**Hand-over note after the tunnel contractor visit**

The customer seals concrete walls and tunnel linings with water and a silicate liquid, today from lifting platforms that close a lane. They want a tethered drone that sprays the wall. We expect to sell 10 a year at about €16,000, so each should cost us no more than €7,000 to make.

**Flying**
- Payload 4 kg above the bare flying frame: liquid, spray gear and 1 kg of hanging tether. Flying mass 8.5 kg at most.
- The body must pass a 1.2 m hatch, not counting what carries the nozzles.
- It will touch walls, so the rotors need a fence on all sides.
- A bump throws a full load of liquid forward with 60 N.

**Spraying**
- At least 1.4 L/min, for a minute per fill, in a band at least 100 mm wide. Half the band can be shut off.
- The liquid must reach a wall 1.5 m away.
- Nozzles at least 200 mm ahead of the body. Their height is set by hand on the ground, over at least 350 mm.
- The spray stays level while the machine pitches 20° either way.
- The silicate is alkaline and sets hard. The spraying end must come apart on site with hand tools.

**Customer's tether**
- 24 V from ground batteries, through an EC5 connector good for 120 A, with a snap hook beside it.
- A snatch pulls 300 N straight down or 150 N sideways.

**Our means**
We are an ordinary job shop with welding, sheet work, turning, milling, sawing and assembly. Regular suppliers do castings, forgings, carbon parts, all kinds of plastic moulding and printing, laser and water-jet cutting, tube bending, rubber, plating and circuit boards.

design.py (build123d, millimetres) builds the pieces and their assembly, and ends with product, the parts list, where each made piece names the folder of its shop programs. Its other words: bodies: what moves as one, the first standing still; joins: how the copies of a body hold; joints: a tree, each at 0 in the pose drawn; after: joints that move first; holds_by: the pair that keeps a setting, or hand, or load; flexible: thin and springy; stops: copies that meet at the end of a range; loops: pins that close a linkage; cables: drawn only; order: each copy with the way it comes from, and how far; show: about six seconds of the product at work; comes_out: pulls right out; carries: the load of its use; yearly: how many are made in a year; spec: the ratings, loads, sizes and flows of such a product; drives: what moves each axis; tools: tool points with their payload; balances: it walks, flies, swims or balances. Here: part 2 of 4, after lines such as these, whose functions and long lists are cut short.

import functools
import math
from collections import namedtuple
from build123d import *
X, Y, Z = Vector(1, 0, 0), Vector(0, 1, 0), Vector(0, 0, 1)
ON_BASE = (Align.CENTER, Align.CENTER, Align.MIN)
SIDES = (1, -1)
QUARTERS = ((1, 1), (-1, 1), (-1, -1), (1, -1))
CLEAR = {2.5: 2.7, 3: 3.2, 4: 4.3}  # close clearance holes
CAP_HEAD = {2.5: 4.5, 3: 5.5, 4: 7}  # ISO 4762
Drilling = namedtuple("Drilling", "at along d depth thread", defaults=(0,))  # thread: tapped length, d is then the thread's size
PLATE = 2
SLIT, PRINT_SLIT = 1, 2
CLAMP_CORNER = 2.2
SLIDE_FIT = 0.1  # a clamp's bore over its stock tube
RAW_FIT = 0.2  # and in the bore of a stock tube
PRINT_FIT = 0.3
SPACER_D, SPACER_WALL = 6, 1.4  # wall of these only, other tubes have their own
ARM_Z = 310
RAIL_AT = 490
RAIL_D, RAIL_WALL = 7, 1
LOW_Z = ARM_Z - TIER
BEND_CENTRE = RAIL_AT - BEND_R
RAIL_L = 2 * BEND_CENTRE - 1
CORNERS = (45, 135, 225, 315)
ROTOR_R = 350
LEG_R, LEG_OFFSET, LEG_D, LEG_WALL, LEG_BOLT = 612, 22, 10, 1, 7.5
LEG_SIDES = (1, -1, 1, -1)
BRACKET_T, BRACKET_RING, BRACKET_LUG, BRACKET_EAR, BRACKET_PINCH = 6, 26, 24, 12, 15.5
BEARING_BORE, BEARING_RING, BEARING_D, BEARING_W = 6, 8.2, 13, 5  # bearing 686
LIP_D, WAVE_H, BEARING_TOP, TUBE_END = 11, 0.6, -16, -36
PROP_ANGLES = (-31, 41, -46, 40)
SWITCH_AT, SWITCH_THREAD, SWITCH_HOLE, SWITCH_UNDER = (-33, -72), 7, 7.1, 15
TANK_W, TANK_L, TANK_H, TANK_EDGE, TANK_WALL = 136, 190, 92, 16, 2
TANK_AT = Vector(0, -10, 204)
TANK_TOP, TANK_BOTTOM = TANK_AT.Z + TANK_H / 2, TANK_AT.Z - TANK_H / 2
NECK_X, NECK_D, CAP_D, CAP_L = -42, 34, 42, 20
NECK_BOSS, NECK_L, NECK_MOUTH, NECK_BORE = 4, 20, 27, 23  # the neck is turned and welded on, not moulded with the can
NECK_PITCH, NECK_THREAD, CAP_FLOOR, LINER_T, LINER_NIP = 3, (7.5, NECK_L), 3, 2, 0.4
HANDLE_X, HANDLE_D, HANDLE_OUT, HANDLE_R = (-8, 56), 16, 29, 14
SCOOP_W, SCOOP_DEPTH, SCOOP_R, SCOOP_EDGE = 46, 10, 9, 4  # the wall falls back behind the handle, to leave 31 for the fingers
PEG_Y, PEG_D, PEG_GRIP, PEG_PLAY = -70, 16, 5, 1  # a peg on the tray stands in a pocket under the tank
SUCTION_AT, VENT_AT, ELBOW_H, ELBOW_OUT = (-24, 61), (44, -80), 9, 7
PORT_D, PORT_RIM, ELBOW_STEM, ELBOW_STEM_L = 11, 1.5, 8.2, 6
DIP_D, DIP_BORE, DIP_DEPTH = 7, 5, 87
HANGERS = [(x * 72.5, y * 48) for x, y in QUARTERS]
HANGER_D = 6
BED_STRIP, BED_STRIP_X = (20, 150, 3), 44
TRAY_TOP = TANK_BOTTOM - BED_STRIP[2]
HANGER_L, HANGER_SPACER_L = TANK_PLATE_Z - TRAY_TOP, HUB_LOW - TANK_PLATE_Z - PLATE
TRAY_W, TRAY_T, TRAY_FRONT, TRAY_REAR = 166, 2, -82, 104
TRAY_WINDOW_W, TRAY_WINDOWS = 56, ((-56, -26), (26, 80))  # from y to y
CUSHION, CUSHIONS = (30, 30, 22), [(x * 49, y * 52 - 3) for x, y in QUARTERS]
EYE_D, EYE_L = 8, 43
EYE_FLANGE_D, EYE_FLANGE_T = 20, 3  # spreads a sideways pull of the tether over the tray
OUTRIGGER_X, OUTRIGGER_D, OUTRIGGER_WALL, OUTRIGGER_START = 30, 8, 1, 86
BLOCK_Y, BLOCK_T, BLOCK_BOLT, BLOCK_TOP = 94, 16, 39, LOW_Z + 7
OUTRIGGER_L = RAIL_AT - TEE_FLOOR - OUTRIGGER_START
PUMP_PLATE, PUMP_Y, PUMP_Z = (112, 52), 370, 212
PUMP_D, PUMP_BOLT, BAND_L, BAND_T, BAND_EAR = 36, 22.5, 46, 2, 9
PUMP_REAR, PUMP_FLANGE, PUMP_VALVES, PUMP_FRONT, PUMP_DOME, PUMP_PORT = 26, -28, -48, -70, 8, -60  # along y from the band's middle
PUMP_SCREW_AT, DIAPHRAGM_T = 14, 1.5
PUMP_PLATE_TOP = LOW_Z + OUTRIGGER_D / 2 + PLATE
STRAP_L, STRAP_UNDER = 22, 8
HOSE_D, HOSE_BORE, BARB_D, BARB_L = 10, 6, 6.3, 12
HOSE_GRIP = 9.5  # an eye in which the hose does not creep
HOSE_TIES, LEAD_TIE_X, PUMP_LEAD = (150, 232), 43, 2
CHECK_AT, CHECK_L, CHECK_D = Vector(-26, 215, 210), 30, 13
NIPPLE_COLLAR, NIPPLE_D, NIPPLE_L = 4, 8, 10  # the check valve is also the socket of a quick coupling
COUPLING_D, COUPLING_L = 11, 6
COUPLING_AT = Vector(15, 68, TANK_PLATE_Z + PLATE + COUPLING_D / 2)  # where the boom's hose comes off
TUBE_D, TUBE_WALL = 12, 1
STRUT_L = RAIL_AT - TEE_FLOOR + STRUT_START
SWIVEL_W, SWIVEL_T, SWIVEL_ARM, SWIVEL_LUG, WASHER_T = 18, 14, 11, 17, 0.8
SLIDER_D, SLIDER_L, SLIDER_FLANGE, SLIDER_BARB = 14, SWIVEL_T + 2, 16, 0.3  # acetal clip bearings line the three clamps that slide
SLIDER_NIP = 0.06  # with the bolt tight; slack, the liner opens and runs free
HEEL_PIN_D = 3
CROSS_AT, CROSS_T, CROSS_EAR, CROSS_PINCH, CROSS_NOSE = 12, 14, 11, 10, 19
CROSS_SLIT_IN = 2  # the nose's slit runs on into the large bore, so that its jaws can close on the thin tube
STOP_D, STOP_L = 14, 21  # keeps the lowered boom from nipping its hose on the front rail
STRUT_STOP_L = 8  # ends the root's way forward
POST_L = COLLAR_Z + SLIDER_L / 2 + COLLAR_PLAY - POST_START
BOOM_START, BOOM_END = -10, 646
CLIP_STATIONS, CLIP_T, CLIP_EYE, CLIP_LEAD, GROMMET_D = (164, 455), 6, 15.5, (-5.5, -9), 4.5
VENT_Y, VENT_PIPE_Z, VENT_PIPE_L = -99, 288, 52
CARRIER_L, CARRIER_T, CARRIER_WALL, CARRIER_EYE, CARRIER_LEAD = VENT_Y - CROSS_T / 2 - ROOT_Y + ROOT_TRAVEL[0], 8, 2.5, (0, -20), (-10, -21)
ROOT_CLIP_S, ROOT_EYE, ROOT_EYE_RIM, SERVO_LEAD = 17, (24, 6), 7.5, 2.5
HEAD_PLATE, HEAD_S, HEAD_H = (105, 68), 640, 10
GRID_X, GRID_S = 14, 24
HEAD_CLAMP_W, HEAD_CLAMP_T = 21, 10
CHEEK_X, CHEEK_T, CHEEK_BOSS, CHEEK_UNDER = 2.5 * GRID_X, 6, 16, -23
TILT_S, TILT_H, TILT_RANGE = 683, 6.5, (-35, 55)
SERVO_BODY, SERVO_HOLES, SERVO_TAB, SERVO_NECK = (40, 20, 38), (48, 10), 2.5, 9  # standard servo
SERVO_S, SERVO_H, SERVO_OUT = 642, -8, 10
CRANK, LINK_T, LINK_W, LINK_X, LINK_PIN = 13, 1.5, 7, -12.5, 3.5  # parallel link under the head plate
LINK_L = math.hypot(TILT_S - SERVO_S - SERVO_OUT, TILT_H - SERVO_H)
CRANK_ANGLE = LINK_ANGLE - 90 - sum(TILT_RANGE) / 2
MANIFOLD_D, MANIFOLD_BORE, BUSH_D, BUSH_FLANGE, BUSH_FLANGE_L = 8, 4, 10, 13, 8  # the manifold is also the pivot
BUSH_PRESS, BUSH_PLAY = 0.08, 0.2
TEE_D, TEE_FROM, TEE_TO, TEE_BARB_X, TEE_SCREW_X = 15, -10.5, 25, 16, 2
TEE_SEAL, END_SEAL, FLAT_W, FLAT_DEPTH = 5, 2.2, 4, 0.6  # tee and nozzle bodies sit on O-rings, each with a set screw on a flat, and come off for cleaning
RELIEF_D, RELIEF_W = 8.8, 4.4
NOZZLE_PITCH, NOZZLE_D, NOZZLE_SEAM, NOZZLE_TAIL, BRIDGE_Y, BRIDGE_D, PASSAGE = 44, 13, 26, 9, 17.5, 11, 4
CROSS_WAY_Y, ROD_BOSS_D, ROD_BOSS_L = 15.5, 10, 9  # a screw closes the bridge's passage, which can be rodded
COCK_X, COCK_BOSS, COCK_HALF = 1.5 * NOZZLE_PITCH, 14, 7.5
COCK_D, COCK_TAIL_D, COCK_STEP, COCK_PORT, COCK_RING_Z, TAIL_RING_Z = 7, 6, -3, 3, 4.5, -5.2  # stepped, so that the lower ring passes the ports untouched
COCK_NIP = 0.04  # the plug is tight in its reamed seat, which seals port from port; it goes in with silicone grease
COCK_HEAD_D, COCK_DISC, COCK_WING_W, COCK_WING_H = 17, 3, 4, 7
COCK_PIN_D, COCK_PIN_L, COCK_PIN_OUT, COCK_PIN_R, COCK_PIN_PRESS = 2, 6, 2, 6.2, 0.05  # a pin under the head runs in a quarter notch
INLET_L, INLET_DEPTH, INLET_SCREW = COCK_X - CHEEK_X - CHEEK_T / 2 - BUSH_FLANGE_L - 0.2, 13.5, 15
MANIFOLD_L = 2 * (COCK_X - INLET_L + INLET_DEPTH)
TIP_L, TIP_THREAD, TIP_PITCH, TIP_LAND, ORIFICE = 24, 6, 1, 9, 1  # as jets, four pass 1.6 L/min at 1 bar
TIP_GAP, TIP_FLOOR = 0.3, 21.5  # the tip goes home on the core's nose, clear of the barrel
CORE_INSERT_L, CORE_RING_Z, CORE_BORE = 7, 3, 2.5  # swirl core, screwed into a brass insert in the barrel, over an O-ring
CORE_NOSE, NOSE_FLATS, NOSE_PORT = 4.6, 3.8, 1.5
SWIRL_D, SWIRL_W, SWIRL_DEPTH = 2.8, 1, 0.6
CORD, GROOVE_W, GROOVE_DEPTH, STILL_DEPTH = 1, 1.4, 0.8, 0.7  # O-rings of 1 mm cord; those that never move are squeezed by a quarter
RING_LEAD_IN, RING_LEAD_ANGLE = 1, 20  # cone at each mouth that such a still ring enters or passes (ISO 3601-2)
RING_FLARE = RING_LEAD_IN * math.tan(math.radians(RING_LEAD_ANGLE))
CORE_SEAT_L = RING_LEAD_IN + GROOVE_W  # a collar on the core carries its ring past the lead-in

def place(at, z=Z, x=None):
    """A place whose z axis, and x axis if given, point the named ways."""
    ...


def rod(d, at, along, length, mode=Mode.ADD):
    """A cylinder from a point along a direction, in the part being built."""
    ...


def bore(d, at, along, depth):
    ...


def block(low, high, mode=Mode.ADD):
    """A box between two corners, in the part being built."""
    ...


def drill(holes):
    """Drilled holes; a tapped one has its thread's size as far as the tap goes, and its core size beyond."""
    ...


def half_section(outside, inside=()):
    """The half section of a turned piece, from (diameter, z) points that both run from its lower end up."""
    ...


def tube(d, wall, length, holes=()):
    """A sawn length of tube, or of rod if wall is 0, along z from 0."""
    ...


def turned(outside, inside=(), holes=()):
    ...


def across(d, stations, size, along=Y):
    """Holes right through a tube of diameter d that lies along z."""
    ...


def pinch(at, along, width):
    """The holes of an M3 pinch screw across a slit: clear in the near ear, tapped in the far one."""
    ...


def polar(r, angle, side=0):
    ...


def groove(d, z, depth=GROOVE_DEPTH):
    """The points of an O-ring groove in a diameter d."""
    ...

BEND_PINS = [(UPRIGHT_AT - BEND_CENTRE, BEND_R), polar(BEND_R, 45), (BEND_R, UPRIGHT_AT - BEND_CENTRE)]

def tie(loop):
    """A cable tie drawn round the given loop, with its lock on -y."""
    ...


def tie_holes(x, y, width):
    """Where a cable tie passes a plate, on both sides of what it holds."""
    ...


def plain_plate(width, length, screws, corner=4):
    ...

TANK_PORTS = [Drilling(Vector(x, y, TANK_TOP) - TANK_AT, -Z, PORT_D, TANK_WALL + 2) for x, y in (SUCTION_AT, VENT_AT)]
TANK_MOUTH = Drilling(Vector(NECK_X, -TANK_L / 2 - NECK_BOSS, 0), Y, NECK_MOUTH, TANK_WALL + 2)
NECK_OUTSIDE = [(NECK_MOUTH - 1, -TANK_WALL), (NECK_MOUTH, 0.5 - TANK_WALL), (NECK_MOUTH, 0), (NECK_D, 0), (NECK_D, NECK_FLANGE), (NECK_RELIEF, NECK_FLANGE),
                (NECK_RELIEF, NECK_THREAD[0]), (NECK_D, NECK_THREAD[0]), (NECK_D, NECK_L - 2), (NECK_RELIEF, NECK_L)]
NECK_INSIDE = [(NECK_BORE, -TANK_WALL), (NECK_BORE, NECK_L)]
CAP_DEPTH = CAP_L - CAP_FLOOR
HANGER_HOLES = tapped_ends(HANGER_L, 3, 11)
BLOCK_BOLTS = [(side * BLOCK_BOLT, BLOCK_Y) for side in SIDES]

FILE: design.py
EYE_OUTSIDE = [(EYE_D - 1, 0), (EYE_D, 0.5), (EYE_D, EYE_L - EYE_FLANGE_T - 2), (EYE_D + 4, EYE_L - EYE_FLANGE_T), (EYE_FLANGE_D, EYE_L - EYE_FLANGE_T),
               (EYE_FLANGE_D, EYE_L)]
EYE_TAP, EYE_HOLES = Drilling(Z * EYE_L, -Z, 4, 12, 9.5), across(EYE_D, [6], 4, X)
PEG_H = BED_STRIP[2] + PEG_GRIP
PEG_OUTSIDE, PEG_TAP = [(PEG_D, 0), (PEG_D, PEG_H - 0.5), (PEG_D - 1, PEG_H)], Drilling(Z * PEG_H, -Z, 4, PEG_H, PEG_H)


def tank_body(wall=0):
    """The can with its handle, the boss for its neck and the pocket for the peg, lying on its side; with a wall, the room inside."""
    front = -TANK_L / 2
    with BuildPart() as part:
        Box(TANK_W - 2 * wall, TANK_L - 2 * wall, TANK_H - 2 * wall)
        fillet(part.edges(), TANK_EDGE - wall)
        with BuildSketch(), Locations((sum(HANDLE_X) / 2, front)):
            RectangleRounded(SCOOP_W + 2 * wall, 2 * (SCOOP_DEPTH + wall), SCOOP_R + wall)
        extrude(amount=TANK_H, both=True, mode=Mode.SUBTRACT)
        fillet(part.edges(Select.LAST).filter_by(lambda edge: abs(edge.center().Z) > 1), SCOOP_EDGE - wall)
        with BuildSketch(Plane.XY.offset(-TANK_H / 2)), Locations((0, PEG_Y - TANK_AT.Y)):
            Circle(PEG_D / 2 + PEG_PLAY + wall)
        extrude(amount=PEG_GRIP + PEG_PLAY + wall, taper=2, mode=Mode.SUBTRACT)
        fillet(part.edges(Select.LAST).group_by(Axis.Z)[-1], 1 + wall)
        rod(NECK_D - 2 * wall, (NECK_X, front + TANK_EDGE, 0), -Y, NECK_BOSS + TANK_EDGE - wall)
        with BuildLine():
            FilletPolyline(*[(x, y) for x, y in ((HANDLE_X[0], front + TANK_EDGE), (HANDLE_X[0], front - HANDLE_OUT), (HANDLE_X[1], front - HANDLE_OUT),
                                                 (HANDLE_X[1], front + TANK_EDGE))], radius=HANDLE_R)
        with BuildSketch(Plane((HANDLE_X[0], front + TANK_EDGE, 0), x_dir=Z, z_dir=-Y)):
            Circle(HANDLE_D / 2 - wall)
        sweep()
    return part.part


def make_tank():
    room = tank_body(TANK_WALL)
    with BuildPart() as part:
        add(tank_body())
        add(room, mode=Mode.SUBTRACT)
        drill([TANK_MOUTH, *TANK_PORTS])
    return part.part


def make_tank_neck():
    return turned(NECK_OUTSIDE, NECK_INSIDE)


def make_tank_cap():
    with BuildPart() as part:
        revolve(half_section([(CAP_D - 3, 0), (CAP_D - 3, CAP_L - 1), (CAP_D - 5, CAP_L)], [(NECK_D, 0), (NECK_D, CAP_DEPTH), (0, CAP_DEPTH), (0, CAP_L)]),
                Axis.Z)
        with PolarLocations(CAP_D / 2, 18):
            Box(2, 1.6, CAP_L - 2, align=(Align.MAX, Align.CENTER, Align.MIN))
    return part.part


def make_cap_liner():
    return tube(NECK_D + 0.2, 0, LINER_T)


def make_tank_grommet():
    """Its wall of 1.8 is squeezed to 1.4 between the tank and the elbow's stem."""
    shank, inner, end = PORT_D + 0.3, ELBOW_STEM - 0.5, -TANK_WALL - 2
    return turned([(PORT_D - 1, end), (PORT_D + 1, -TANK_WALL - 0.3), (shank, -TANK_WALL - 0.3), (shank, 0), (PORT_D + 5, 0), (PORT_D + 5, PORT_RIM)],
                  [(inner, end), (inner, PORT_RIM)])


def barb(at, along):
    """A 6 mm hose barb, in the part being built."""
    with Locations(place(at, along)):
        Cylinder(HOSE_BORE / 2, BARB_L, align=ON_BASE)
        with Locations((0, 0, BARB_L - 4)):
            Cone(BARB_D / 2 + 0.2, HOSE_BORE / 2, 4, align=ON_BASE)


def make_tank_elbow():
    """Push-in elbow with a ridge under its grommet and a tail for a dip tube; the hose's barb points along x."""
    end, ridge = -ELBOW_STEM_L - 9, -TANK_WALL - 2
    tail = [(DIP_BORE - 0.4, end), (DIP_BORE + 0.7, end + 3), (DIP_BORE, end + 3), (DIP_BORE, -ELBOW_STEM_L)]
    stem = [(DIP_D + 0.4, -ELBOW_STEM_L), (ELBOW_STEM + 0.6, ridge), (ELBOW_STEM, ridge), (ELBOW_STEM, PORT_RIM), (14, PORT_RIM), (14, PORT_RIM + 1.5),
            (11, PORT_RIM + 1.5), (11, ELBOW_H + 5)]
    with BuildPart() as part:
        revolve(half_section(tail + stem), Axis.Z)
        rod(HOSE_D, Z * ELBOW_H, X, ELBOW_OUT)
        barb((ELBOW_OUT, 0, ELBOW_H), X)
        bore(PASSAGE - 0.5, Z * end, Z, -end)
        bore(PASSAGE, Vector(), Z, ELBOW_H + PASSAGE / 2 + 0.5)
        bore(PASSAGE - 0.2, Z * ELBOW_H, X, ELBOW_OUT + BARB_L)
    return part.part


def make_dip_tube():
    return tube(DIP_D, (DIP_D - DIP_BORE) / 2, DIP_DEPTH - ELBOW_STEM_L)


def make_tray():
    with BuildPart() as part:
        with BuildSketch():
            with Locations((0, (TRAY_FRONT + TRAY_REAR) / 2)):
                RectangleRounded(TRAY_W, TRAY_REAR - TRAY_FRONT, 8)
            with Locations(*HANGERS, *BLOCK_BOLTS):
                Circle(CLEAR[3] / 2, mode=Mode.SUBTRACT)
            with Locations((0, 0), (0, PEG_Y)):
                Circle(CLEAR[4] / 2, mode=Mode.SUBTRACT)
            for start, end in TRAY_WINDOWS:
                with Locations((0, (start + end) / 2)):
                    RectangleRounded(TRAY_WINDOW_W, end - start, 10, mode=Mode.SUBTRACT)
        extrude(amount=TRAY_T)
    return part.part


def make_tank_peg():
    return turned(PEG_OUTSIDE, holes=[PEG_TAP])


def make_hanger_rod():
    return tube(HANGER_D, 0, HANGER_L, HANGER_HOLES)


def make_hanger_spacer():
    return tube(SPACER_D, SPACER_WALL, HANGER_SPACER_L)


def soft_block(size):
    with BuildPart() as part:
        with BuildSketch():
            RectangleRounded(size[0], size[1], 3)
        extrude(amount=size[2])
    return part.part


def make_bed_strip():
    return soft_block(BED_STRIP)


def make_tank_cushion():
    return soft_block(CUSHION)


def make_tether_eye():
    return turned(EYE_OUTSIDE, holes=[EYE_TAP, *EYE_HOLES])


# Outriggers and pump

PUMP_BOLTS = [(side * PUMP_BOLT, 0) for side in SIDES]
PUMP_SCREWS = [Drilling(Vector(x * PUMP_SCREW_AT, PUMP_FRONT, z * PUMP_SCREW_AT), Y, CLEAR[3], PUMP_FLANGE - PUMP_FRONT) for x, z in QUARTERS]
PUMP_TAPS = [Drilling(hole.at + Y * hole.depth, Y, 3, 3, 3) for hole in PUMP_SCREWS]


def make_outrigger():
    return tube(OUTRIGGER_D, OUTRIGGER_WALL, OUTRIGGER_L)


def make_outrigger_block():
    """Stands on the tray behind the tank; its two bolts also pinch the outriggers"""
    half, height, tube_z = BLOCK_BOLT + 5, BLOCK_TOP - TRAY_TOP, LOW_Z - TRAY_TOP
    with BuildPart() as part:
        with BuildSketch(Plane.XZ):
            with Locations((0, height / 2)):
                RectangleRounded(2 * half, height, 1)
                RectangleRounded(2 * OUTRIGGER_X - 18, height - 10, 4, mode=Mode.SUBTRACT)
            for side in SIDES:
                with Locations((side * OUTRIGGER_X, tube_z)):
                    Circle((OUTRIGGER_D + PRINT_FIT) / 2, mode=Mode.SUBTRACT)
                with Locations((side * half, tube_z)):
                    Rectangle(2 * (half - OUTRIGGER_X), PRINT_SLIT, mode=Mode.SUBTRACT)
        extrude(amount=BLOCK_T / 2, both=True)
        for x, _ in BLOCK_BOLTS:
            bore(CLEAR[3] + PRINT_FIT, X * x, Z, height)
    return part.part


def make_pump_plate():
    spare = [(x * (OUTRIGGER_X - 6), y * (PUMP_PLATE[1] / 2 - 7)) for x, y in QUARTERS]
    return plain_plate(*PUMP_PLATE, PUMP_BOLTS + spare + tie_holes(LEAD_TIE_X, 0, 3 * PUMP_LEAD), 2)


def make_pump_strap():
    """Pulls the outriggers up against the pump plate"""
    with BuildPart() as part:
        block((-OUTRIGGER_X - 8, -STRAP_L / 2, -STRAP_UNDER), (OUTRIGGER_X + 8, STRAP_L / 2, 0))
        fillet(part.edges().filter_by(Axis.Z), 3)
        for side in SIDES:
            bore(OUTRIGGER_D, (side * OUTRIGGER_X, -STRAP_L, 0), Y, 2 * STRAP_L)
            bore(CLEAR[3] + PRINT_FIT, X * side * PUMP_BOLT, -Z, STRAP_UNDER)
    return part.part


def pump_clamp(depth):
    """Half a ring round the pump's motor, with ears of that depth for the two bolts; it lies on +z."""
    with BuildPart() as part:
        rod(PUMP_D + 2 * BAND_T, -Y * BAND_L / 2, Y, BAND_L)
        block((-PUMP_BOLT - 4.5, -6, 0), (PUMP_BOLT + 4.5, 6, depth))
        if depth > PUMP_D / 2:
            block((-PUMP_D / 3, -BAND_L / 2, 0), (PUMP_D / 3, BAND_L / 2, depth))
        block((-PUMP_D, -BAND_L, -PUMP_D), (PUMP_D, BAND_L, SLIT / 2), Mode.SUBTRACT)
        bore(PUMP_D, -Y * BAND_L, Y, 2 * BAND_L)
        for x, y in PUMP_BOLTS:
            bore(CLEAR[3] + PRINT_FIT, (x, y, 0), Z, depth)
    return part.part


def make_pump_band():
    return pump_clamp(BAND_EAR)


def make_pump_cradle():
    return pump_clamp(PUMP_Z - PUMP_PLATE_TOP)


def pump_square(start, end):
    """A length of the pump's square body along y, in the part being built."""
    with BuildSketch(Plane.XZ.offset(-end)) as square:
        RectangleRounded(PUMP_D + 0.4, PUMP_D + 0.4, 4.5)
    extrude(square.sketch, end - start)


def make_pump_motor():
    """Steel can along y with two magnets and a bush at each end"""
    with BuildPart() as part:
        pump_square(PUMP_FLANGE, PUMP_FLANGE + 3)
        drill(PUMP_TAPS)
        rod(PUMP_D, Y * PUMP_FLANGE, Y, PUMP_REAR - PUMP_FLANGE)
        bore(PUMP_D - 3, Y * (PUMP_FLANGE + 3), Y, PUMP_REAR - PUMP_FLANGE - 8)
        with BuildSketch(Plane.XZ.offset(-PUMP_FLANGE - 8)):
            Circle(PUMP_D / 2 - 1)
            Circle(12, mode=Mode.SUBTRACT)
            Rectangle(PUMP_D, 12, mode=Mode.SUBTRACT)
        extrude(amount=-28)
        with BuildSketch(Plane.XZ.offset(3 - PUMP_REAR)):  # the end cap's seam
            Circle(PUMP_D / 2 + 1)
            Circle(PUMP_D / 2 - 0.4, mode=Mode.SUBTRACT)
        extrude(amount=0.5, mode=Mode.SUBTRACT)
        rod(10, Y * PUMP_REAR, Y, 3)
        bore(3.2, Y * PUMP_FLANGE, Y, PUMP_REAR - PUMP_FLANGE + 1)
        for side in SIDES:
            block((side * 11 - 1.5, PUMP_REAR, -0.4), (side * 11 + 1.5, PUMP_REAR + 5, 0.4))
    return part.part


def make_pump_rotor():
    """Shaft, armature, commutator and the slanted cam that strokes the diaphragm"""
    with BuildPart() as part:
        rod(3.15, Y * (PUMP_FLANGE - 6), Y, PUMP_REAR - PUMP_FLANGE + 6)
        rod(6, Y * (PUMP_FLANGE + 3.1), Y, PUMP_REAR - PUMP_FLANGE - 8.2)
        with BuildSketch(Plane.XZ.offset(-PUMP_FLANGE - 9)):
            Circle(11.5)
            with PolarLocations(11.5, 5):
                Rectangle(9, 2.5, mode=Mode.SUBTRACT)
        extrude(amount=-26)
        rod(9, Y * (PUMP_REAR - 14), Y, 8)
        rod(16, Y * (PUMP_FLANGE - 1), -Y, 10)
        split(bisect_by=Plane(Y * (PUMP_FLANGE - 9), z_dir=(0.15, 1, 0)), keep=Keep.TOP)
    return part.part


def make_pump_housing():
    """Three flutes on each side leave ribs between them."""
    with BuildPart() as part:
        pump_square(PUMP_VALVES + DIAPHRAGM_T, PUMP_FLANGE)
        with BuildSketch(Plane.XZ.offset(2 - PUMP_FLANGE)):
            with PolarLocations(PUMP_D / 2, 4), GridLocations(0, 7, 1, 3):
                Rectangle(3, 5)
        extrude(amount=PUMP_FLANGE - PUMP_VALVES - DIAPHRAGM_T - 4, mode=Mode.SUBTRACT)
        bore(PUMP_D - 6, Y * PUMP_VALVES, Y, PUMP_FLANGE - PUMP_VALVES)
        drill(PUMP_SCREWS)
    return part.part


def make_pump_diaphragm():
    """Three rubber cups on a wobble plate"""
    with BuildPart() as part:
        pump_square(PUMP_VALVES, PUMP_VALVES + DIAPHRAGM_T)
        drill(PUMP_SCREWS)
        rod(24, Y * (PUMP_FLANGE - 10.4), -Y, 2)
        for k in range(3):
            x, z = polar(8, 90 + 120 * k)
            rod(12, (x, PUMP_VALVES, z), Y, 6)
            rod(4, (x, PUMP_VALVES, z), Y, 9)
            bore(9, (x, PUMP_VALVES, z), Y, 4.5)
    return part.part


def make_pump_head():
    """Valve head: suction on -x, delivery on +x."""
    with BuildPart() as part:
        pump_square(PUMP_FRONT, PUMP_VALVES)
        drill(PUMP_SCREWS)
        rod(PUMP_D - 4, Y * PUMP_FRONT, -Y, PUMP_DOME)
        fillet(part.edges().sort_by(Axis.Y)[0], 2)
        bore(26, Y * PUMP_VALVES, -Y, 1.5)
        for side in SIDES:
            rod(13, (side * PUMP_D / 2, PUMP_PORT, 0), X * side, 7)
            barb((side * (PUMP_D / 2 + 7), PUMP_PORT, 0), X * side)
            bore(PASSAGE, (side * 7, PUMP_PORT, 0), X * side, PUMP_D)
            bore(8, (side * 7, PUMP_VALVES, 0), -Y, PUMP_VALVES - PUMP_PORT + 4)
    return part.part


def make_check_valve():
    """In-line check valve with strainer, along z; its inlet is the coupling's socket, with a release sleeve."""
    mouth = NIPPLE_COLLAR - CHECK_L / 2
    with BuildPart() as part:
        rod(CHECK_D, Z * mouth, Z, CHECK_L - NIPPLE_COLLAR)
        rod(CHECK_D + 2, Z * (mouth + 1), Z, NIPPLE_L - 2)
        with BuildSketch():
            RegularPolygon(CHECK_D / 2 + 1, 6, major_radius=False)
        extrude(amount=8)
        barb(Z * CHECK_L / 2, Z)
        bore(NIPPLE_D, Z * mouth, Z, NIPPLE_L)
        bore(PASSAGE, Z * mouth, Z, CHECK_L + BARB_L)
        bore(CHECK_D - 4, Z, Z, CHECK_L / 2 - 5)
    return part.part


def make_coupling_nipple():
    """Stays on the tank's hose, and shuts it when it is pulled."""
    start = -CHECK_L / 2
    with BuildPart() as part:
        rod(CHECK_D - 1, Z * start, Z, NIPPLE_COLLAR)
        rod(NIPPLE_D, Z * start, Z, NIPPLE_COLLAR + NIPPLE_L)
        barb(Z * start, -Z)
        bore(PASSAGE, Z * (start - BARB_L), Z, CHECK_L)
    return part.part


def make_hose_coupling():
    with BuildPart() as part:
        Cylinder(COUPLING_D / 2, COUPLING_L)
        for side in SIDES:
            barb(Z * side * COUPLING_L / 2, Z * side)
        Cylinder(PASSAGE / 2, COUPLING_L + 2 * BARB_L, mode=Mode.SUBTRACT)
    return part.part


def hose(ends, straights, corners, radius):
    """A hose that leaves the barb at each of its ends straight, and bends round the corners between."""
    (start, leaving), (end, _) = ends
    first, last = (at + along * length for (at, along), length in zip(ends, straights))
    with BuildPart() as part:
        with BuildLine():
            FilletPolyline(start, first, *corners, *([last] if last != first else []), end, radius=radius)
        with BuildSketch(Plane(start, z_dir=leaving)):
            Circle(HOSE_D / 2)
            Circle(HOSE_BORE / 2, mode=Mode.SUBTRACT)
        sweep()
    return part.part


VENT_RUN = Vector(CROSS_AT, VENT_Y) - Vector(VENT_AT)
SUCTION_WAY, VENT_WAY = Y, VENT_RUN.normalized()
ELBOW_Z = TANK_TOP + ELBOW_H
PORT_X = PUMP_D / 2 + 7
LEAD_NOOK = (6, 3.5)  # where the pump's leads lie, from the outrigger's axis
HOSE_ENDS = [(Vector(*SUCTION_AT, ELBOW_Z) + SUCTION_WAY * ELBOW_OUT, SUCTION_WAY), (CHECK_AT - Y * CHECK_L / 2, -Y), (CHECK_AT + Y * CHECK_L / 2, Y),
             (Vector(-PORT_X, PUMP_Y + PUMP_PORT, PUMP_Z), -X), (Vector(*VENT_AT, ELBOW_Z) + VENT_WAY * ELBOW_OUT, VENT_WAY),
             (Vector(CROSS_AT, VENT_Y, VENT_PIPE_Z + BARB_L), -Z), (Vector(PORT_X, PUMP_Y + PUMP_PORT, PUMP_Z), X),
             (COUPLING_AT + Y * COUPLING_L / 2, Y)]  # where each barb starts, and the way it points


def make_tank_hose():
    """Stays between the cushions while the tank slides out."""
    return hose(HOSE_ENDS[0:2], (36, 28), [(-40, 126, 206)], 22)


def make_suction_hose():
    return hose(HOSE_ENDS[2:4], (22, 35), [(-60, 279, PUMP_Z)], 20)


def make_vent_hose():
    """One bend, from the tank's top up to the vent pipe, on which it only slips."""
    return hose(HOSE_ENDS[4:6], (VENT_RUN.length - ELBOW_OUT, HOSE_ENDS[5][0].Z - ELBOW_Z), [], 18)


def make_delivery_hose():
    """Lies along the right outrigger, and climbs behind the tank to the coupling on the tank plate."""
    z = LOW_Z + (OUTRIGGER_D + HOSE_D) / 2
    return hose(HOSE_ENDS[6:8], (39, 44), [(60, 274, 200), (OUTRIGGER_X, HOSE_TIES[1] + 16, z), (OUTRIGGER_X, 118, z)], 22)


def make_hose_tie():
    """Round an outrigger, the hose on top of it, and the pump's leads beside them."""
    with BuildSketch() as loop:
        Circle(OUTRIGGER_D / 2)
        with Locations((0, (OUTRIGGER_D + HOSE_D) / 2)):
            Circle(HOSE_D / 2)
        with Locations(LEAD_NOOK):
            Circle(PUMP_LEAD + 0.1)
        make_hull()
    return tie(loop.sketch)


def plate_tie(width, height):
    """Through two holes in a plate, round what lies on it; y = 0 is the plate's top."""
    with BuildSketch() as loop:
        with Locations((0, -PLATE)):
            Rectangle(width, height + PLATE, align=(Align.CENTER, Align.MIN))
        fillet(loop.vertices().group_by(Axis.Y)[-1], min(width, height) / 2 - 0.1)
    return tie(loop.sketch)


def make_coupling_tie():
    return plate_tie(COUPLING_D, COUPLING_D)


def make_lead_tie():
    return plate_tie(3 * PUMP_LEAD, PUMP_LEAD + 0.2)


def make_hose_clamp():
    """Spring band with two ears for the fingers; it squeezes the hose's wall by 0.3."""
    with BuildPart() as part:
        Cylinder(HOSE_D / 2 + 0.3, 5, align=ON_BASE)
        with PolarLocations(HOSE_D / 2, 2, start_angle=-25, angular_range=100):
            Box(3, 0.6, 5, align=(Align.MIN, Align.CENTER, Align.MIN))
        Hole(HOSE_D / 2 - 0.3)
    return part.part


def make_vent_pipe():
    return tube(RAIL_D, RAIL_WALL, VENT_PIPE_L)


# Strut, post and boom

SWIVEL_HOLES = [Drilling(Vector(-SWIVEL_W / 2, SWIVEL_ARM, 0), X, CLEAR[4], SWIVEL_W)]
CROSS_BORE = Drilling(Vector(-SWIVEL_W / 2, -CROSS_AT, 0), X, RAIL_D + SLIDE_FIT, SWIVEL_W)
CROSS_PINCH_HOLES = pinch(Y * CROSS_PINCH, X, CROSS_EAR)
CROSS_NOSE_HOLES = pinch(-Y * CROSS_NOSE, -Z, CROSS_T)
CLIP_EYES = [Drilling(Vector(x, y, CLIP_T / 2), -Z, d, CLIP_T) for x, y, d in ((0, -CLIP_EYE, HOSE_GRIP), (*CLIP_LEAD, GROMMET_D))]
ROOT_CLIP_EYES = [Drilling(Vector(*ROOT_EYE, CLIP_T / 2), -Z, HOSE_GRIP, CLIP_T), CLIP_EYES[1]]
HEEL_PIN_HOLES, BOOM_HOLES = across(SWIVEL_W, [0], HEEL_PIN_D, X), across(TUBE_D, [-BOOM_START], HEEL_PIN_D, X)
HOSE_RUN = (ROOT_CLIP_S - CLIP_T, CLIP_STATIONS[1] + 30)  # from s to s
STOP_WALL = (STOP_D - TUBE_D - RAW_FIT) / 2
POST_CAP_D = TUBE_D - 2 * TUBE_WALL - RAW_FIT
POST_CAP_OUTSIDE = [(POST_CAP_D - 1, -12), (POST_CAP_D, -11.5), (POST_CAP_D, 0), (TUBE_D + 2, 0), (TUBE_D + 2, 2), (TUBE_D, 3)]


def make_strut():
    return tube(TUBE_D, TUBE_WALL, STRUT_L)


def make_post():
    return tube(TUBE_D, TUBE_WALL, POST_L)


def make_post_cap():
    return turned(POST_CAP_OUTSIDE)


def make_post_stop():
    return tube(STOP_D, STOP_WALL, STOP_L)


def make_strut_stop():
    return tube(STOP_D, STOP_WALL, STRUT_STOP_L)


def make_boom():
    return tube(TUBE_D, TUBE_WALL, BOOM_END - BOOM_START, BOOM_HOLES)


def slit_clamp(outline, thickness, holes, d=TUBE_D + SLIDE_FIT):
    """A clamp for a 12 tube along z, slit from its bore out through its ears on +y."""
    with BuildPart() as part:
        extrude(outline, thickness / 2, both=True)
        Hole(d / 2)
        drill(holes)
        block((-SLIT / 2, 0, -thickness), (SLIT / 2, 2 * TUBE_D, thickness), Mode.SUBTRACT)
    return part.part


def swivel_clamp_outline():
    with BuildSketch() as outline:
        Circle(SWIVEL_W / 2)
        Rectangle(SWIVEL_W, SWIVEL_LUG, align=(Align.CENTER, Align.MIN))
        fillet(outline.vertices().group_by(Axis.Y)[-1], 1.5)
    return outline.sketch


def make_swivel_clamp():
    """The swivel's bolt squeezes it, and through its liner the tube, against the friction washer."""
    return slit_clamp(swivel_clamp_outline(), SWIVEL_T, SWIVEL_HOLES, SLIDER_D)


def make_swivel_liner():
    """Slit clip bearing: it springs into the clamp's bore, and sits between its flange and its barb."""
    half, end = SWIVEL_T / 2, SLIDER_L / 2
    outside = [(SLIDER_D - 0.6, -end), (SLIDER_D + 2 * SLIDER_BARB, -half), (SLIDER_D, -half), (SLIDER_D, half), (SLIDER_FLANGE, half), (SLIDER_FLANGE, end)]
    with BuildPart() as part:
        revolve(half_section(outside, [(TUBE_D - SLIDER_NIP, -end), (TUBE_D - SLIDER_NIP, end)]), Axis.Z)
        block((-SLIT, 0, -SLIDER_L), (SLIT, SLIDER_D, SLIDER_L), Mode.SUBTRACT)
    return part.part


def make_boom_heel():
    """Bonded and pinned on the boom, which can neither slip nor roll while the root's bolt is slack."""
    with BuildPart() as part:
        extrude(swivel_clamp_outline(), SWIVEL_T / 2, both=True)
        Hole((TUBE_D + SLIDE_FIT) / 2)
        drill(SWIVEL_HOLES + HEEL_PIN_HOLES)
    return part.part


def make_hose_carrier():
    """Rides on the strut, which lies along y; its arm has an eye round the head of the root's bolt. Its rear face ends the root's way back."""
    cheek, wall = SWIVEL_W / 2 + PRINT_FIT, CARRIER_WALL
    with BuildPart() as part:
        with BuildSketch(Plane.XZ.offset(-CARRIER_L)):
            for at, d in (((0, 0), TUBE_D), (CARRIER_EYE, HOSE_GRIP), (CARRIER_LEAD, SERVO_LEAD), ((-cheek, -SWIVEL_ARM + wall), wall)):
                with Locations(at):
                    Circle(d / 2 + wall)
            make_hull()
            for at, d in (((0, 0), TUBE_D + PRINT_FIT), (CARRIER_EYE, HOSE_GRIP), (CARRIER_LEAD, SERVO_LEAD + PRINT_FIT)):
                with Locations(at):
                    Circle(d / 2, mode=Mode.SUBTRACT)
        extrude(amount=CARRIER_T)
        chamfer(part.edges().filter_by(lambda edge: edge.is_closed), 0.6)
        with BuildSketch(Plane.YZ.offset(-cheek)), Locations((0, -SWIVEL_ARM)):
            Circle(CAP_HEAD[4] / 2 + wall)
            Rectangle(CARRIER_L - wall, CAP_HEAD[4] + wall, align=(Align.MIN, Align.CENTER))
            Circle((CAP_HEAD[4] + PRINT_FIT) / 2, mode=Mode.SUBTRACT)
        extrude(amount=-wall)
    return part.part


def ring_with_ears():
    """The outline that cross clamp and hose clip share, in the sketch being built."""
    Circle(SWIVEL_W / 2)
    Rectangle(CROSS_EAR, CROSS_PINCH + 4.5, align=(Align.CENTER, Align.MIN))


def cross_clamp_outline():
    with BuildSketch() as outline:
        ring_with_ears()
        Rectangle(SWIVEL_W, CROSS_AT + 5.5, align=(Align.CENTER, Align.MAX))
        Rectangle(CROSS_EAR - 2, CROSS_NOSE + 4, align=(Align.CENTER, Align.MAX))
        fillet(outline.vertices().filter_by(lambda v: abs(v.Y) > 1), CLAMP_CORNER)
    return outline.sketch


def make_cross_clamp():
    """Grips a 12 tube along z and a 7 tube along x."""
    with BuildPart() as part:
        add(slit_clamp(cross_clamp_outline(), CROSS_T, [CROSS_BORE, *CROSS_PINCH_HOLES, *CROSS_NOSE_HOLES]))
        block((-SWIVEL_W, -2 * CROSS_NOSE, -SLIT / 2), (SWIVEL_W, CROSS_SLIT_IN - TUBE_D / 2, SLIT / 2), Mode.SUBTRACT)
    return part.part


def hose_clip_outline():
    with BuildSketch() as outline:
        ring_with_ears()
        Polygon(*[(side * x, y) for side in SIDES for x, y in [(4.5, -CLIP_EYE - 7.5), (SWIVEL_W / 2, -CLIP_EYE), (SWIVEL_W / 2, 0)][::side]], align=None)
        fillet(outline.vertices().filter_by(lambda v: abs(v.Y) > 1), CLAMP_CORNER)
    return outline.sketch


def make_hose_clip():
    """Grips the boom; its eyes grip the hose and the servo lead."""
    return slit_clamp(hose_clip_outline(), CLIP_T, CROSS_PINCH_HOLES + CLIP_EYES)


def root_clip_outline():
    (x, y), rim, flat, under = ROOT_EYE, ROOT_EYE_RIM, 3.5, CLIP_LEAD[1] - 4
    with BuildSketch() as outline:
        ring_with_ears()
        Polygon((-SWIVEL_W / 2, 0), (-SWIVEL_W / 2, under), (0, under), (x + flat, y - rim), (x + rim, y - flat), (x + rim, y + flat), (x + flat, y + rim),
                (x - flat, y + rim), (x - rim, y + flat), (x - rim, 2), (0, 2), align=None)
        fillet(outline.vertices().filter_by(lambda v: abs(v.Y) > 1), CLAMP_CORNER)
    return outline.sketch


def make_root_clip():
    """Holds the hose beside the boom's root, nearly level with the hinge."""
    return slit_clamp(root_clip_outline(), CLIP_T, CROSS_PINCH_HOLES + ROOT_CLIP_EYES)


def make_boom_hose():
    """From the root clip round to the boom's underside; the boom lies along -y."""
    ends = [(Vector(ROOT_EYE[0], -HOSE_RUN[0], ROOT_EYE[1]), -Y), (Vector(0, -HOSE_RUN[1], -CLIP_EYE), Y)]
    return hose(ends, (35, HOSE_RUN[1] - CLIP_STATIONS[0] + 20), [(17, -100, -9)], 60)


def make_lead_grommet():
    shank, half = GROMMET_D + 0.1, CLIP_T / 2
    return turned([(GROMMET_D, -half - 1), (GROMMET_D + 0.8, -half), (shank, -half), (shank, half), (GROMMET_D + 1.5, half), (GROMMET_D + 1.5, half + 1)],
                  [(2.8, -half - 1), (2.8, half + 1)])


# Head

GRID = [((column - 3.5) * GRID_X, row * GRID_S) for row in (1, 0, -1) for column in range(8)]
HEAD_CLAMP_TAPS = [Drilling(Vector(side * GRID_X / 2, -HEAD_H, 0), Y, 3, 6, 5) for side in SIDES]
CHEEK_ROWS = (HEAD_S - GRID_S, HEAD_S + GRID_S)
CHEEK_TAPS = [Drilling(Vector(s, HEAD_H, 0), -Y, 3, 6.5, 5) for s in CHEEK_ROWS]
SERVO_SCREWS = [(SERVO_S + x * SERVO_HOLES[0] / 2, SERVO_H + y * SERVO_HOLES[1] / 2) for x, y in QUARTERS]
CHEEK_SERVO_TAPS = [Drilling(Vector(s, h, CHEEK_T / 2), -Z, 3, CHEEK_T, CHEEK_T) for s, h in SERVO_SCREWS]
BUSH_OUTSIDE = [(BUSH_D - 0.6, -CHEEK_T), (BUSH_D + BUSH_PRESS, 0.6 - CHEEK_T), (BUSH_D + BUSH_PRESS, 0), (BUSH_FLANGE, 0), (BUSH_FLANGE, BUSH_FLANGE_L - 0.5),
                (BUSH_FLANGE - 1, BUSH_FLANGE_L)]
BUSH_MOUTH = [(MANIFOLD_D + BUSH_PLAY, BUSH_FLANGE_L - RING_LEAD_IN), (MANIFOLD_D + BUSH_PLAY + 2 * RING_FLARE, BUSH_FLANGE_L)]
BUSH_INSIDE = [(MANIFOLD_D + BUSH_PLAY, -CHEEK_T), *BUSH_MOUTH]

LINK_BUSH_L = 0.5 + LINK_T + 0.2
LINK_BUSH_OUTSIDE = [(6, 0), (6, 0.5), (LINK_PIN + 0.45, 0.5), (LINK_PIN + 0.45, LINK_BUSH_L)]
LINK_BUSH_INSIDE = [(2.6, 0), (2.6, LINK_BUSH_L)]
LINK_HOLES = [Drilling(Vector(x, 0, LINK_T), -Z, LINK_PIN + 0.5, LINK_T) for x in (0, LINK_L)]
SEAL_X = (END_SEAL - MANIFOLD_L / 2, TEE_BARB_X - TEE_SEAL, TEE_BARB_X + TEE_SEAL, MANIFOLD_L / 2 - END_SEAL)
FLAT_X = (TEE_SCREW_X, COCK_X - INLET_SCREW, INLET_SCREW - COCK_X)
MANIFOLD_OUTSIDE = [(MANIFOLD_D - 0.8, -MANIFOLD_L / 2), (MANIFOLD_D, 0.4 - MANIFOLD_L / 2),
                    *[point for x in SEAL_X for point in groove(MANIFOLD_D, x, STILL_DEPTH)], (MANIFOLD_D, MANIFOLD_L / 2 - 0.4), (MANIFOLD_D - 0.8, MANIFOLD_L / 2)]
MANIFOLD_HOLES = [Drilling(Vector(0, -MANIFOLD_D / 2, TEE_BARB_X), Y, PASSAGE - 0.5, MANIFOLD_D / 2)]
CRANK_PIN = Vector(0, -CRANK * math.cos(math.radians(CRANK_ANGLE)), CRANK * math.sin(math.radians(CRANK_ANGLE)))
INSERT_L, SET_BOSS, SET_SCREW_L = 4, 8.5, 5  # heat-set inserts, in holes 1 over their thread
TEE_INSERTS = [Drilling(Vector(TEE_SCREW_X, 0, -SET_BOSS), Z, 3 + 1, SET_BOSS), Drilling(CRANK_PIN + X * TEE_FROM, X, 2.5 + 1, 6)]
TEE_BORE = Drilling(X * TEE_FROM, X, MANIFOLD_D + SLIDE_FIT, TEE_TO - TEE_FROM)
NOZZLE_INSERT = Drilling(Vector(-INLET_SCREW, 0, -SET_BOSS), Z, 3 + 1, SET_BOSS)
BARRELS = [Vector(-x, -NOZZLE_SEAM) for x in (0, NOZZLE_PITCH)]
CORE_COLLAR = TIP_THREAD + 2 * STILL_DEPTH
TWIN_SEATS = [Drilling(-X * INLET_L, X, MANIFOLD_D + SLIDE_FIT, INLET_DEPTH),
              *[Drilling(at, Y, CORE_COLLAR + SLIDE_FIT, CORE_SEAT_L) for at in BARRELS]]
CORE_INSERTS = [Drilling(at, Y, TIP_THREAD + 1, NOZZLE_SEAM - CROSS_WAY_Y + 3) for at in BARRELS]
ROD_INSERT = Drilling(Vector(-NOZZLE_PITCH - ROD_BOSS_L, -CROSS_WAY_Y), X, 4 + 1, INSERT_L + 0.5)
COCK_SEAT = [(COCK_TAIL_D, -COCK_HALF), (COCK_TAIL_D, COCK_STEP - 1), (COCK_D, COCK_STEP), (COCK_D, COCK_HALF - 0.8), (COCK_D + 0.8, COCK_HALF)]
COCK_REAMING = [Drilling(Z * COCK_HALF, -Z, COCK_TAIL_D, 2 * COCK_HALF + 1), Drilling(Z * COCK_HALF, -Z, COCK_D, COCK_HALF - COCK_STEP)]
PLUG_FIT, TAIL_FIT = COCK_D + COCK_NIP, COCK_TAIL_D - 0.05
COCK_CLIP_D, COCK_CLIP_W, COCK_CLIP_Z = 4, 0.75, -COCK_HALF - 1  # E-clip DIN 6799 4
COCK_OUTSIDE = [(TAIL_FIT - 1, COCK_CLIP_Z - 2), (TAIL_FIT, COCK_CLIP_Z - 1.5), (TAIL_FIT, COCK_CLIP_Z), (COCK_CLIP_D, COCK_CLIP_Z),
                (COCK_CLIP_D, COCK_CLIP_Z + COCK_CLIP_W), (TAIL_FIT, COCK_CLIP_Z + COCK_CLIP_W), *groove(TAIL_FIT, TAIL_RING_Z),
                (TAIL_FIT, COCK_STEP - 0.8), (PLUG_FIT, COCK_STEP + 0.2), *groove(PLUG_FIT, COCK_RING_Z), (PLUG_FIT, COCK_HALF), (COCK_HEAD_D, COCK_HALF),
                (COCK_HEAD_D, COCK_HALF + COCK_DISC + COCK_WING_H - 2), (COCK_HEAD_D - 4, COCK_HALF + COCK_DISC + COCK_WING_H)]
COCK_HOLES = [Drilling(-X * PLUG_FIT / 2, X, COCK_PORT, PLUG_FIT), Drilling(-Y * PLUG_FIT / 2, Y, COCK_PORT, PLUG_FIT / 2)]
COCK_PIN_HOLE = Drilling(Vector(0, -COCK_PIN_R, COCK_HALF), Z, COCK_PIN_D - COCK_PIN_PRESS, COCK_PIN_L - COCK_PIN_OUT)
LAND, CORE_LAND_L, CORE_RELIEF, CORE_THREAD = TIP_LAND - 0.05, 4.6, 4.6, (6.1, 18.1)
NOSE_PORT_Z, SWIRL_AT, CORE_STUD, STUD_START = 19.4, (SWIRL_D - SWIRL_W) / 2, CORE_SEAT_L + CORE_INSERT_L, CORE_SEAT_L + 1.5
CORE_OUTSIDE = [(TIP_THREAD - 1, -CORE_STUD), (TIP_THREAD, 0.5 - CORE_STUD), (TIP_THREAD, -STUD_START), (CORE_RELIEF, -STUD_START),
                (CORE_RELIEF, -CORE_SEAT_L), (TIP_THREAD, -CORE_SEAT_L), (TIP_THREAD, -RING_LEAD_IN), (CORE_COLLAR, -RING_LEAD_IN), (CORE_COLLAR, 0), (LAND, 0),
                *groove(LAND, CORE_RING_Z), (LAND, CORE_LAND_L - 0.5), (LAND - 0.6, CORE_LAND_L), (CORE_RELIEF, CORE_LAND_L), (CORE_RELIEF, CORE_THREAD[0]),
                (TIP_THREAD, CORE_THREAD[0]), (TIP_THREAD, CORE_THREAD[1] - 0.7), (CORE_NOSE, CORE_THREAD[1]), (CORE_NOSE, TIP_FLOOR)]
CORE_WAY = Drilling(-Z * CORE_STUD, Z, CORE_BORE, CORE_STUD + NOSE_PORT_Z)
CORE_PORTS = across(NOSE_FLATS, [NOSE_PORT_Z], NOSE_PORT)
TIP_OUTSIDE = [(NOZZLE_D - 0.6, TIP_GAP), (NOZZLE_D + 0.6, TIP_GAP + 0.6), (NOZZLE_D + 0.6, TIP_L - 8), (NOZZLE_D - 0.6, TIP_L - 1), (NOZZLE_D - 2.6, TIP_L)]
TIP_MOUTH, TIP_RECESS, TIP_THREAD_Z = 7, 1.2, (5, 19.6)
TIP_INSIDE = [(TIP_LAND + 0.8, TIP_GAP), (TIP_LAND, TIP_GAP + 0.4), (TIP_LAND, TIP_THREAD_Z[0]), (TIP_THREAD, TIP_THREAD_Z[0]), (TIP_THREAD, TIP_THREAD_Z[1]),
              (TIP_THREAD - TIP_PITCH, TIP_THREAD_Z[1]), (TIP_THREAD - TIP_PITCH, TIP_FLOOR), (ORIFICE, TIP_FLOOR), (ORIFICE, TIP_L - TIP_RECESS),
              (TIP_MOUTH, TIP_L - TIP_RECESS), (TIP_MOUTH, TIP_L)]


def make_head_plate():
    return plain_plate(*HEAD_PLATE, GRID, 3)


def head_clamp_outline():
    with BuildSketch() as outline:
        Polygon(*[(side * x, y) for side in SIDES
                  for x, y in [(HEAD_CLAMP_W / 2, -HEAD_H), (HEAD_CLAMP_W / 2, 1), (CROSS_EAR / 2, 7), (CROSS_EAR / 2, CROSS_PINCH + 4.5)][::side]], align=None)
        fillet(outline.vertices().filter_by(lambda v: v.Y > 0), CLAMP_CORNER)
    return outline.sketch


def make_head_clamp():
    """Grips the boom; the head plate is screwed to its flat on -y."""
    return slit_clamp(head_clamp_outline(), HEAD_CLAMP_T, CROSS_PINCH_HOLES + HEAD_CLAMP_TAPS)


def make_head_cheek():
    """Drawn in s and h: the eye that the manifold turns in, and under the plate a frame for the servo"""
    rear, front = SERVO_S - 31, SERVO_S + 30
    with BuildPart() as part:
        with BuildSketch() as outline:
            Polygon((rear, HEAD_H), (rear, CHEEK_UNDER), (front, CHEEK_UNDER), (front, -8), (TILT_S, 1), (TILT_S, HEAD_H), align=None)
            fillet(outline.vertices().filter_by(lambda v: v.Y < 0), 3)
            with Locations((TILT_S, TILT_H)):
                Circle(CHEEK_BOSS / 2)
            fillet(outline.vertices().filter_by(lambda v: front < v.X < TILT_S and v.Y > -5), CLAMP_CORNER)
            with Locations((TILT_S, TILT_H)):
                Circle(BUSH_D / 2, mode=Mode.SUBTRACT)
            with Locations((SERVO_S, SERVO_H)):
                RectangleRounded(SERVO_BODY[0] + 1, SERVO_BODY[1] + 1, 2.2, mode=Mode.SUBTRACT)
        extrude(amount=CHEEK_T / 2, both=True)
        drill(CHEEK_TAPS + CHEEK_SERVO_TAPS)
    return part.part


def make_pivot_bush():
    return turned(BUSH_OUTSIDE, BUSH_INSIDE)


def make_servo_case():
    """z = 0 is the underside of the tabs; the output stands at x = SERVO_OUT."""
    length, width, height = SERVO_BODY
    top = SERVO_TAB + SERVO_NECK
    with BuildPart() as part:
        with BuildSketch(Plane.XY.offset(top)):
            RectangleRounded(length, width, 2)
        extrude(amount=-height)
        with BuildSketch():
            RectangleRounded(SERVO_HOLES[0] + 7, width - 1, 2)
            with GridLocations(*SERVO_HOLES, 2, 2):
                Circle(CLEAR[3] / 2 + 0.2, mode=Mode.SUBTRACT)
        extrude(amount=SERVO_TAB)
        rod(13, (SERVO_OUT, 0, top), Z, 1.5)
        bore(6.05, (SERVO_OUT, 0, top + 1.5), -Z, 8)
    return part.part


SERVO_ARM_Z = LINK_X - 0.5 + CHEEK_X - CHEEK_T / 2  # the arm's outer face, above the tabs


def make_servo_output():
    """Splined output with its aluminium arm, which points along x."""
    top = SERVO_TAB + SERVO_NECK + 1.5
    with BuildPart() as part:
        rod(6, Z * (top - 8), Z, 9)
        rod(10, Z * (top + 0.3), Z, SERVO_ARM_Z - top - 0.3)
        with BuildSketch(Plane.XY.offset(SERVO_ARM_Z)):
            SlotCenterPoint((CRANK / 2, 0), (CRANK, 0), 7)
        extrude(amount=-4)
        bore(2.5, (CRANK, 0, SERVO_ARM_Z), -Z, 4)
    return part.part


def make_link():
    with BuildPart() as part:
        with BuildSketch():
            SlotCenterPoint((LINK_L / 2, 0), (LINK_L, 0), LINK_W + 1)
        extrude(amount=LINK_T)
        drill(LINK_HOLES)
    return part.part


def make_link_bush():
    return turned(LINK_BUSH_OUTSIDE, LINK_BUSH_INSIDE)


def make_manifold():
    """Along z; feed hole and flats lie on -y."""
    with BuildPart() as part:
        add(turned(MANIFOLD_OUTSIDE, [(MANIFOLD_BORE, side * MANIFOLD_L / 2) for side in (-1, 1)], MANIFOLD_HOLES))
        with Locations(*[(0, -MANIFOLD_D / 2, z) for z in FLAT_X]):
            Box(MANIFOLD_D, 2 * FLAT_DEPTH, FLAT_W, mode=Mode.SUBTRACT)
    return part.part


def port_relief(x):
    """Widens the manifold's seat at a cross hole, so that the O-rings pass its edge untouched, in the part being built."""
    seat, half = MANIFOLD_D + SLIDE_FIT, RELIEF_W / 2
    with Locations(place(X * x, X)):
        add(turned([(seat - 0.2, -half - 1), (RELIEF_D, -half), (RELIEF_D, half), (seat - 0.2, half + 1)]), mode=Mode.SUBTRACT)


def ring_lead_in(d, at, along):
    """Flares the mouth of a seat of diameter d, so that an O-ring is squeezed gradually as it goes in, in the part being built."""
    with Locations(place(at, along)):
        Cone(d / 2 + RING_FLARE, d / 2, RING_LEAD_IN, align=ON_BASE, mode=Mode.SUBTRACT)


def make_manifold_tee():
    """Takes the hose on its barb and the servo's link on its crank."""
    with BuildPart() as part:
        rod(TEE_D, X * TEE_FROM, X, TEE_TO - TEE_FROM)
        block((TEE_SCREW_X - 5, -5, -SET_BOSS), (TEE_SCREW_X + 5, 5, 0))
        with BuildSketch(Plane.YZ.offset(TEE_FROM)):
            SlotCenterPoint((CRANK_PIN.Y / 2, CRANK_PIN.Z / 2), (CRANK_PIN.Y, CRANK_PIN.Z), 8)
        extrude(amount=6)
        rod(HOSE_D + 1, X * TEE_BARB_X, -Z, TEE_D / 2 + 1)
        barb((TEE_BARB_X, 0, -TEE_D / 2 - 1), -Z)
        bore(PASSAGE - 0.5, X * TEE_BARB_X, -Z, TEE_D + BARB_L)
        drill([TEE_BORE, *TEE_INSERTS])
        ring_lead_in(TEE_BORE.d, X * TEE_TO, -X)
        port_relief(TEE_BARB_X)
    return part.part


def make_right_twin_nozzle():
    """The cock's seat is the origin, and the jets leave toward -y."""
    with BuildPart() as part:
        rod(COCK_BOSS, -Z * COCK_HALF, Z, 2 * COCK_HALF)
        rod(COCK_BOSS - 0.4, Vector(), -X, INLET_L)
        block((-INLET_SCREW - 4, -4, -SET_BOSS), (-INLET_SCREW + 4, 4, 0))
        rod(NOZZLE_D, Vector(), -Y, NOZZLE_SEAM)
        rod(BRIDGE_D, -Y * BRIDGE_Y, -X, NOZZLE_PITCH)
        with Locations(place((-NOZZLE_PITCH, -NOZZLE_TAIL, 0), -Y)):
            add(turned([(NOZZLE_D - 5, 0), (NOZZLE_D, 2.5), (NOZZLE_D, NOZZLE_SEAM - NOZZLE_TAIL)]))
        rod(BRIDGE_D + 1.2, (-NOZZLE_PITCH + 12, -BRIDGE_Y, 0), X, 2)
        rod(ROD_BOSS_D, (-NOZZLE_PITCH, -CROSS_WAY_Y, 0), -X, ROD_BOSS_L)
        bore(COCK_PORT + 0.4, Vector(), -X, INLET_L)
        bore(COCK_PORT + 0.4, Vector(), -Y, NOZZLE_SEAM)
        bore(PASSAGE, -Y * CROSS_WAY_Y, -X, NOZZLE_PITCH + ROD_BOSS_L)
        with Locations(place(X * (INLET_DEPTH - INLET_L), X)):
            Cone(TWIN_SEATS[0].d / 2, 0, 0.3 * TWIN_SEATS[0].d, align=ON_BASE, mode=Mode.SUBTRACT)
        revolve(half_section(COCK_SEAT), Axis.Z, mode=Mode.SUBTRACT)
        with BuildSketch(Plane.XY.offset(COCK_HALF)):  # the notch for the cock's pin
            Circle(COCK_PIN_R + COCK_PIN_D / 2 + PRINT_FIT)
            Circle(COCK_PIN_R - COCK_PIN_D / 2 - PRINT_FIT, mode=Mode.SUBTRACT)
            with Locations((-COCK_PIN_D / 2, COCK_PIN_D / 2)):
                Rectangle(COCK_BOSS, COCK_BOSS, align=(Align.MIN, Align.MAX), mode=Mode.INTERSECT)
        extrude(amount=-COCK_PIN_OUT - PRINT_FIT, mode=Mode.SUBTRACT)
        drill([NOZZLE_INSERT, ROD_INSERT, *CORE_INSERTS, *TWIN_SEATS])
        for seat in TWIN_SEATS:
            ring_lead_in(seat.d, seat.at, seat.along)
        port_relief(-INLET_SCREW)
    return part.part


def make_left_twin_nozzle():
    return mirror(make_right_twin_nozzle(), Plane.YZ)


def make_cock():
    """Plug with a T port: open with its wing along the barrel, shut with it across; its pin stops it at both."""
    with BuildPart() as part:
        revolve(half_section(COCK_OUTSIDE), Axis.Z)
        with Locations((0, 0, COCK_HALF + COCK_DISC)), GridLocations(COCK_WING_W + COCK_HEAD_D, 0, 2, 1):
            Box(COCK_HEAD_D, COCK_HEAD_D, COCK_WING_H, align=ON_BASE, mode=Mode.SUBTRACT)
        drill([*COCK_HOLES, COCK_PIN_HOLE])
    return part.part


def make_nozzle_core():
    """The flats on its nose pass the liquid from the cross hole to the slots, and take a spanner."""
    with BuildPart() as part:
        add(turned(CORE_OUTSIDE, holes=[CORE_WAY]))
        with Locations((0, 0, CORE_THREAD[1])), GridLocations(0, NOSE_FLATS + CORE_NOSE, 1, 2):
            Box(TIP_THREAD, CORE_NOSE, TIP_L, align=ON_BASE, mode=Mode.SUBTRACT)
        drill(CORE_PORTS)
        with BuildSketch(Plane.XY.offset(TIP_FLOOR)):
            Circle(SWIRL_D / 2)
            with PolarLocations(SWIRL_AT, 2):
                Rectangle(SWIRL_W, CORE_NOSE, align=(Align.CENTER, Align.MIN))
        extrude(amount=-SWIRL_DEPTH, mode=Mode.SUBTRACT)
    return part.part


def make_nozzle_tip():
    return turned(TIP_OUTSIDE, TIP_INSIDE)


# Standard parts

def make_screw(d, length, head_d, head_h, crown):
    """Socket screw: the shank points to -z from the face that bears."""
    with BuildPart() as part:
        revolve(half_section([(d - 0.7, -length), (d, 0.35 - length), (d, 0), (head_d, 0), (head_d, head_h - crown), (head_d - 2 * crown, head_h)]), Axis.Z)
        with BuildSketch(Plane.XY.offset(head_h)):
            RegularPolygon(d / 3, 6, major_radius=False)
        extrude(amount=-0.55 * head_h, mode=Mode.SUBTRACT)
    return part.part


def make_cap_screw(d, length):
    return make_screw(d, length, CAP_HEAD[d], d, 0.1 * d)  # ISO 4762


def make_button_screw(d, length):
    return make_screw(d, length, 1.9 * d, 0.55 * d, 0.4 * d)  # ISO 7380


def make_set_screw(d, length):
    return turned([(d - 0.7, -length), (d, 0.35 - length), (d, 0)])  # ISO 4026


def make_nut(d, flats, height, collar=0):
    with BuildPart() as part:
        with BuildSketch():
            RegularPolygon(flats / 2, 6, major_radius=False)
        extrude(amount=height)
        if collar:
            rod(flats - 0.4, Z * height, Z, collar)
        bore(d, Vector(), Z, height + collar)
    return part.part


def make_dowel(d, length):
    return turned([(0.8 * d, 0), (d, 0.1 * d), (d, length - 0.1 * d), (0.8 * d, length)])  # ISO 2338


def make_ring(inner, outer, width):
    """A washer, or one ring of a bearing."""
    return tube(outer, (outer - inner) / 2, width)


def make_insert(d, length=INSERT_L):
    return turned([(d + 1, -length), (d + 1, 0)], [(d, -length), (d, 0)])


def make_o_ring(inner):
    with BuildPart() as part:
        Torus((inner + CORD) / 2, CORD / 2)
    return part.part


def make_e_clip():
    with BuildPart() as part:  # DIN 6799 4
        with BuildSketch():
            Circle(4.5)
            Circle(COCK_CLIP_D / 2, mode=Mode.SUBTRACT)
            Rectangle(6, 3.3, align=(Align.MIN, Align.CENTER), mode=Mode.SUBTRACT)
        extrude(amount=0.7)
    return part.part


def make_arming_switch():
    with BuildPart() as part:
        revolve(half_section([(9.5, -10), (9.5, 0), (SWITCH_THREAD, 0), (SWITCH_THREAD, 7), (4, 7), (4, 12)]), Axis.Z)
        block((-3, -0.3, -SWITCH_UNDER), (3, 0.3, -10))
    return part.part


# Places

ARMS = [Rot(0, 0, angle) * Pos(0, 0, ARM_Z) for angle in CORNERS]  # x runs out along the arm
MOTORS = [arm * Pos(ROTOR_R, 0, 0) for arm in ARMS]
ROTORS = [Pos(motor.position) * Rot(0, 0, angle) for motor, angle in zip(MOTORS, PROP_ANGLES)]
BEARING_Z = (BEARING_TOP - BEARING_W, TUBE_END)
LEGS = [arm * Pos(LEG_R, side * LEG_OFFSET, 0) for arm, side in zip(ARMS, LEG_SIDES)]
BRACKETS = [arm * place((LEG_R + way * (LEG_D + BRACKET_T) / 2, 0, 0), X * side, Y * side) for arm, side in zip(ARMS, LEG_SIDES) for way in (-1, 1)]
BENDS = [Rot(0, 0, 90 * k) * Pos(BEND_CENTRE, BEND_CENTRE, 0) for k in range(4)]
RAILS = [Rot(0, 0, 90 * k) * place((-RAIL_L / 2, RAIL_AT, 0), X, Y) for k in range(4)]  # rear, left, front, right
UPRIGHTS = [bend * Pos(x, y, 0) for bend in BENDS for x, y in BEND_PINS]
LIGHTS = [Pos(x * BEND_CENTRE, y * BEND_CENTRE, ARM_Z) * place(Vector(), Z * x * y, X * x) for x, y in QUARTERS]
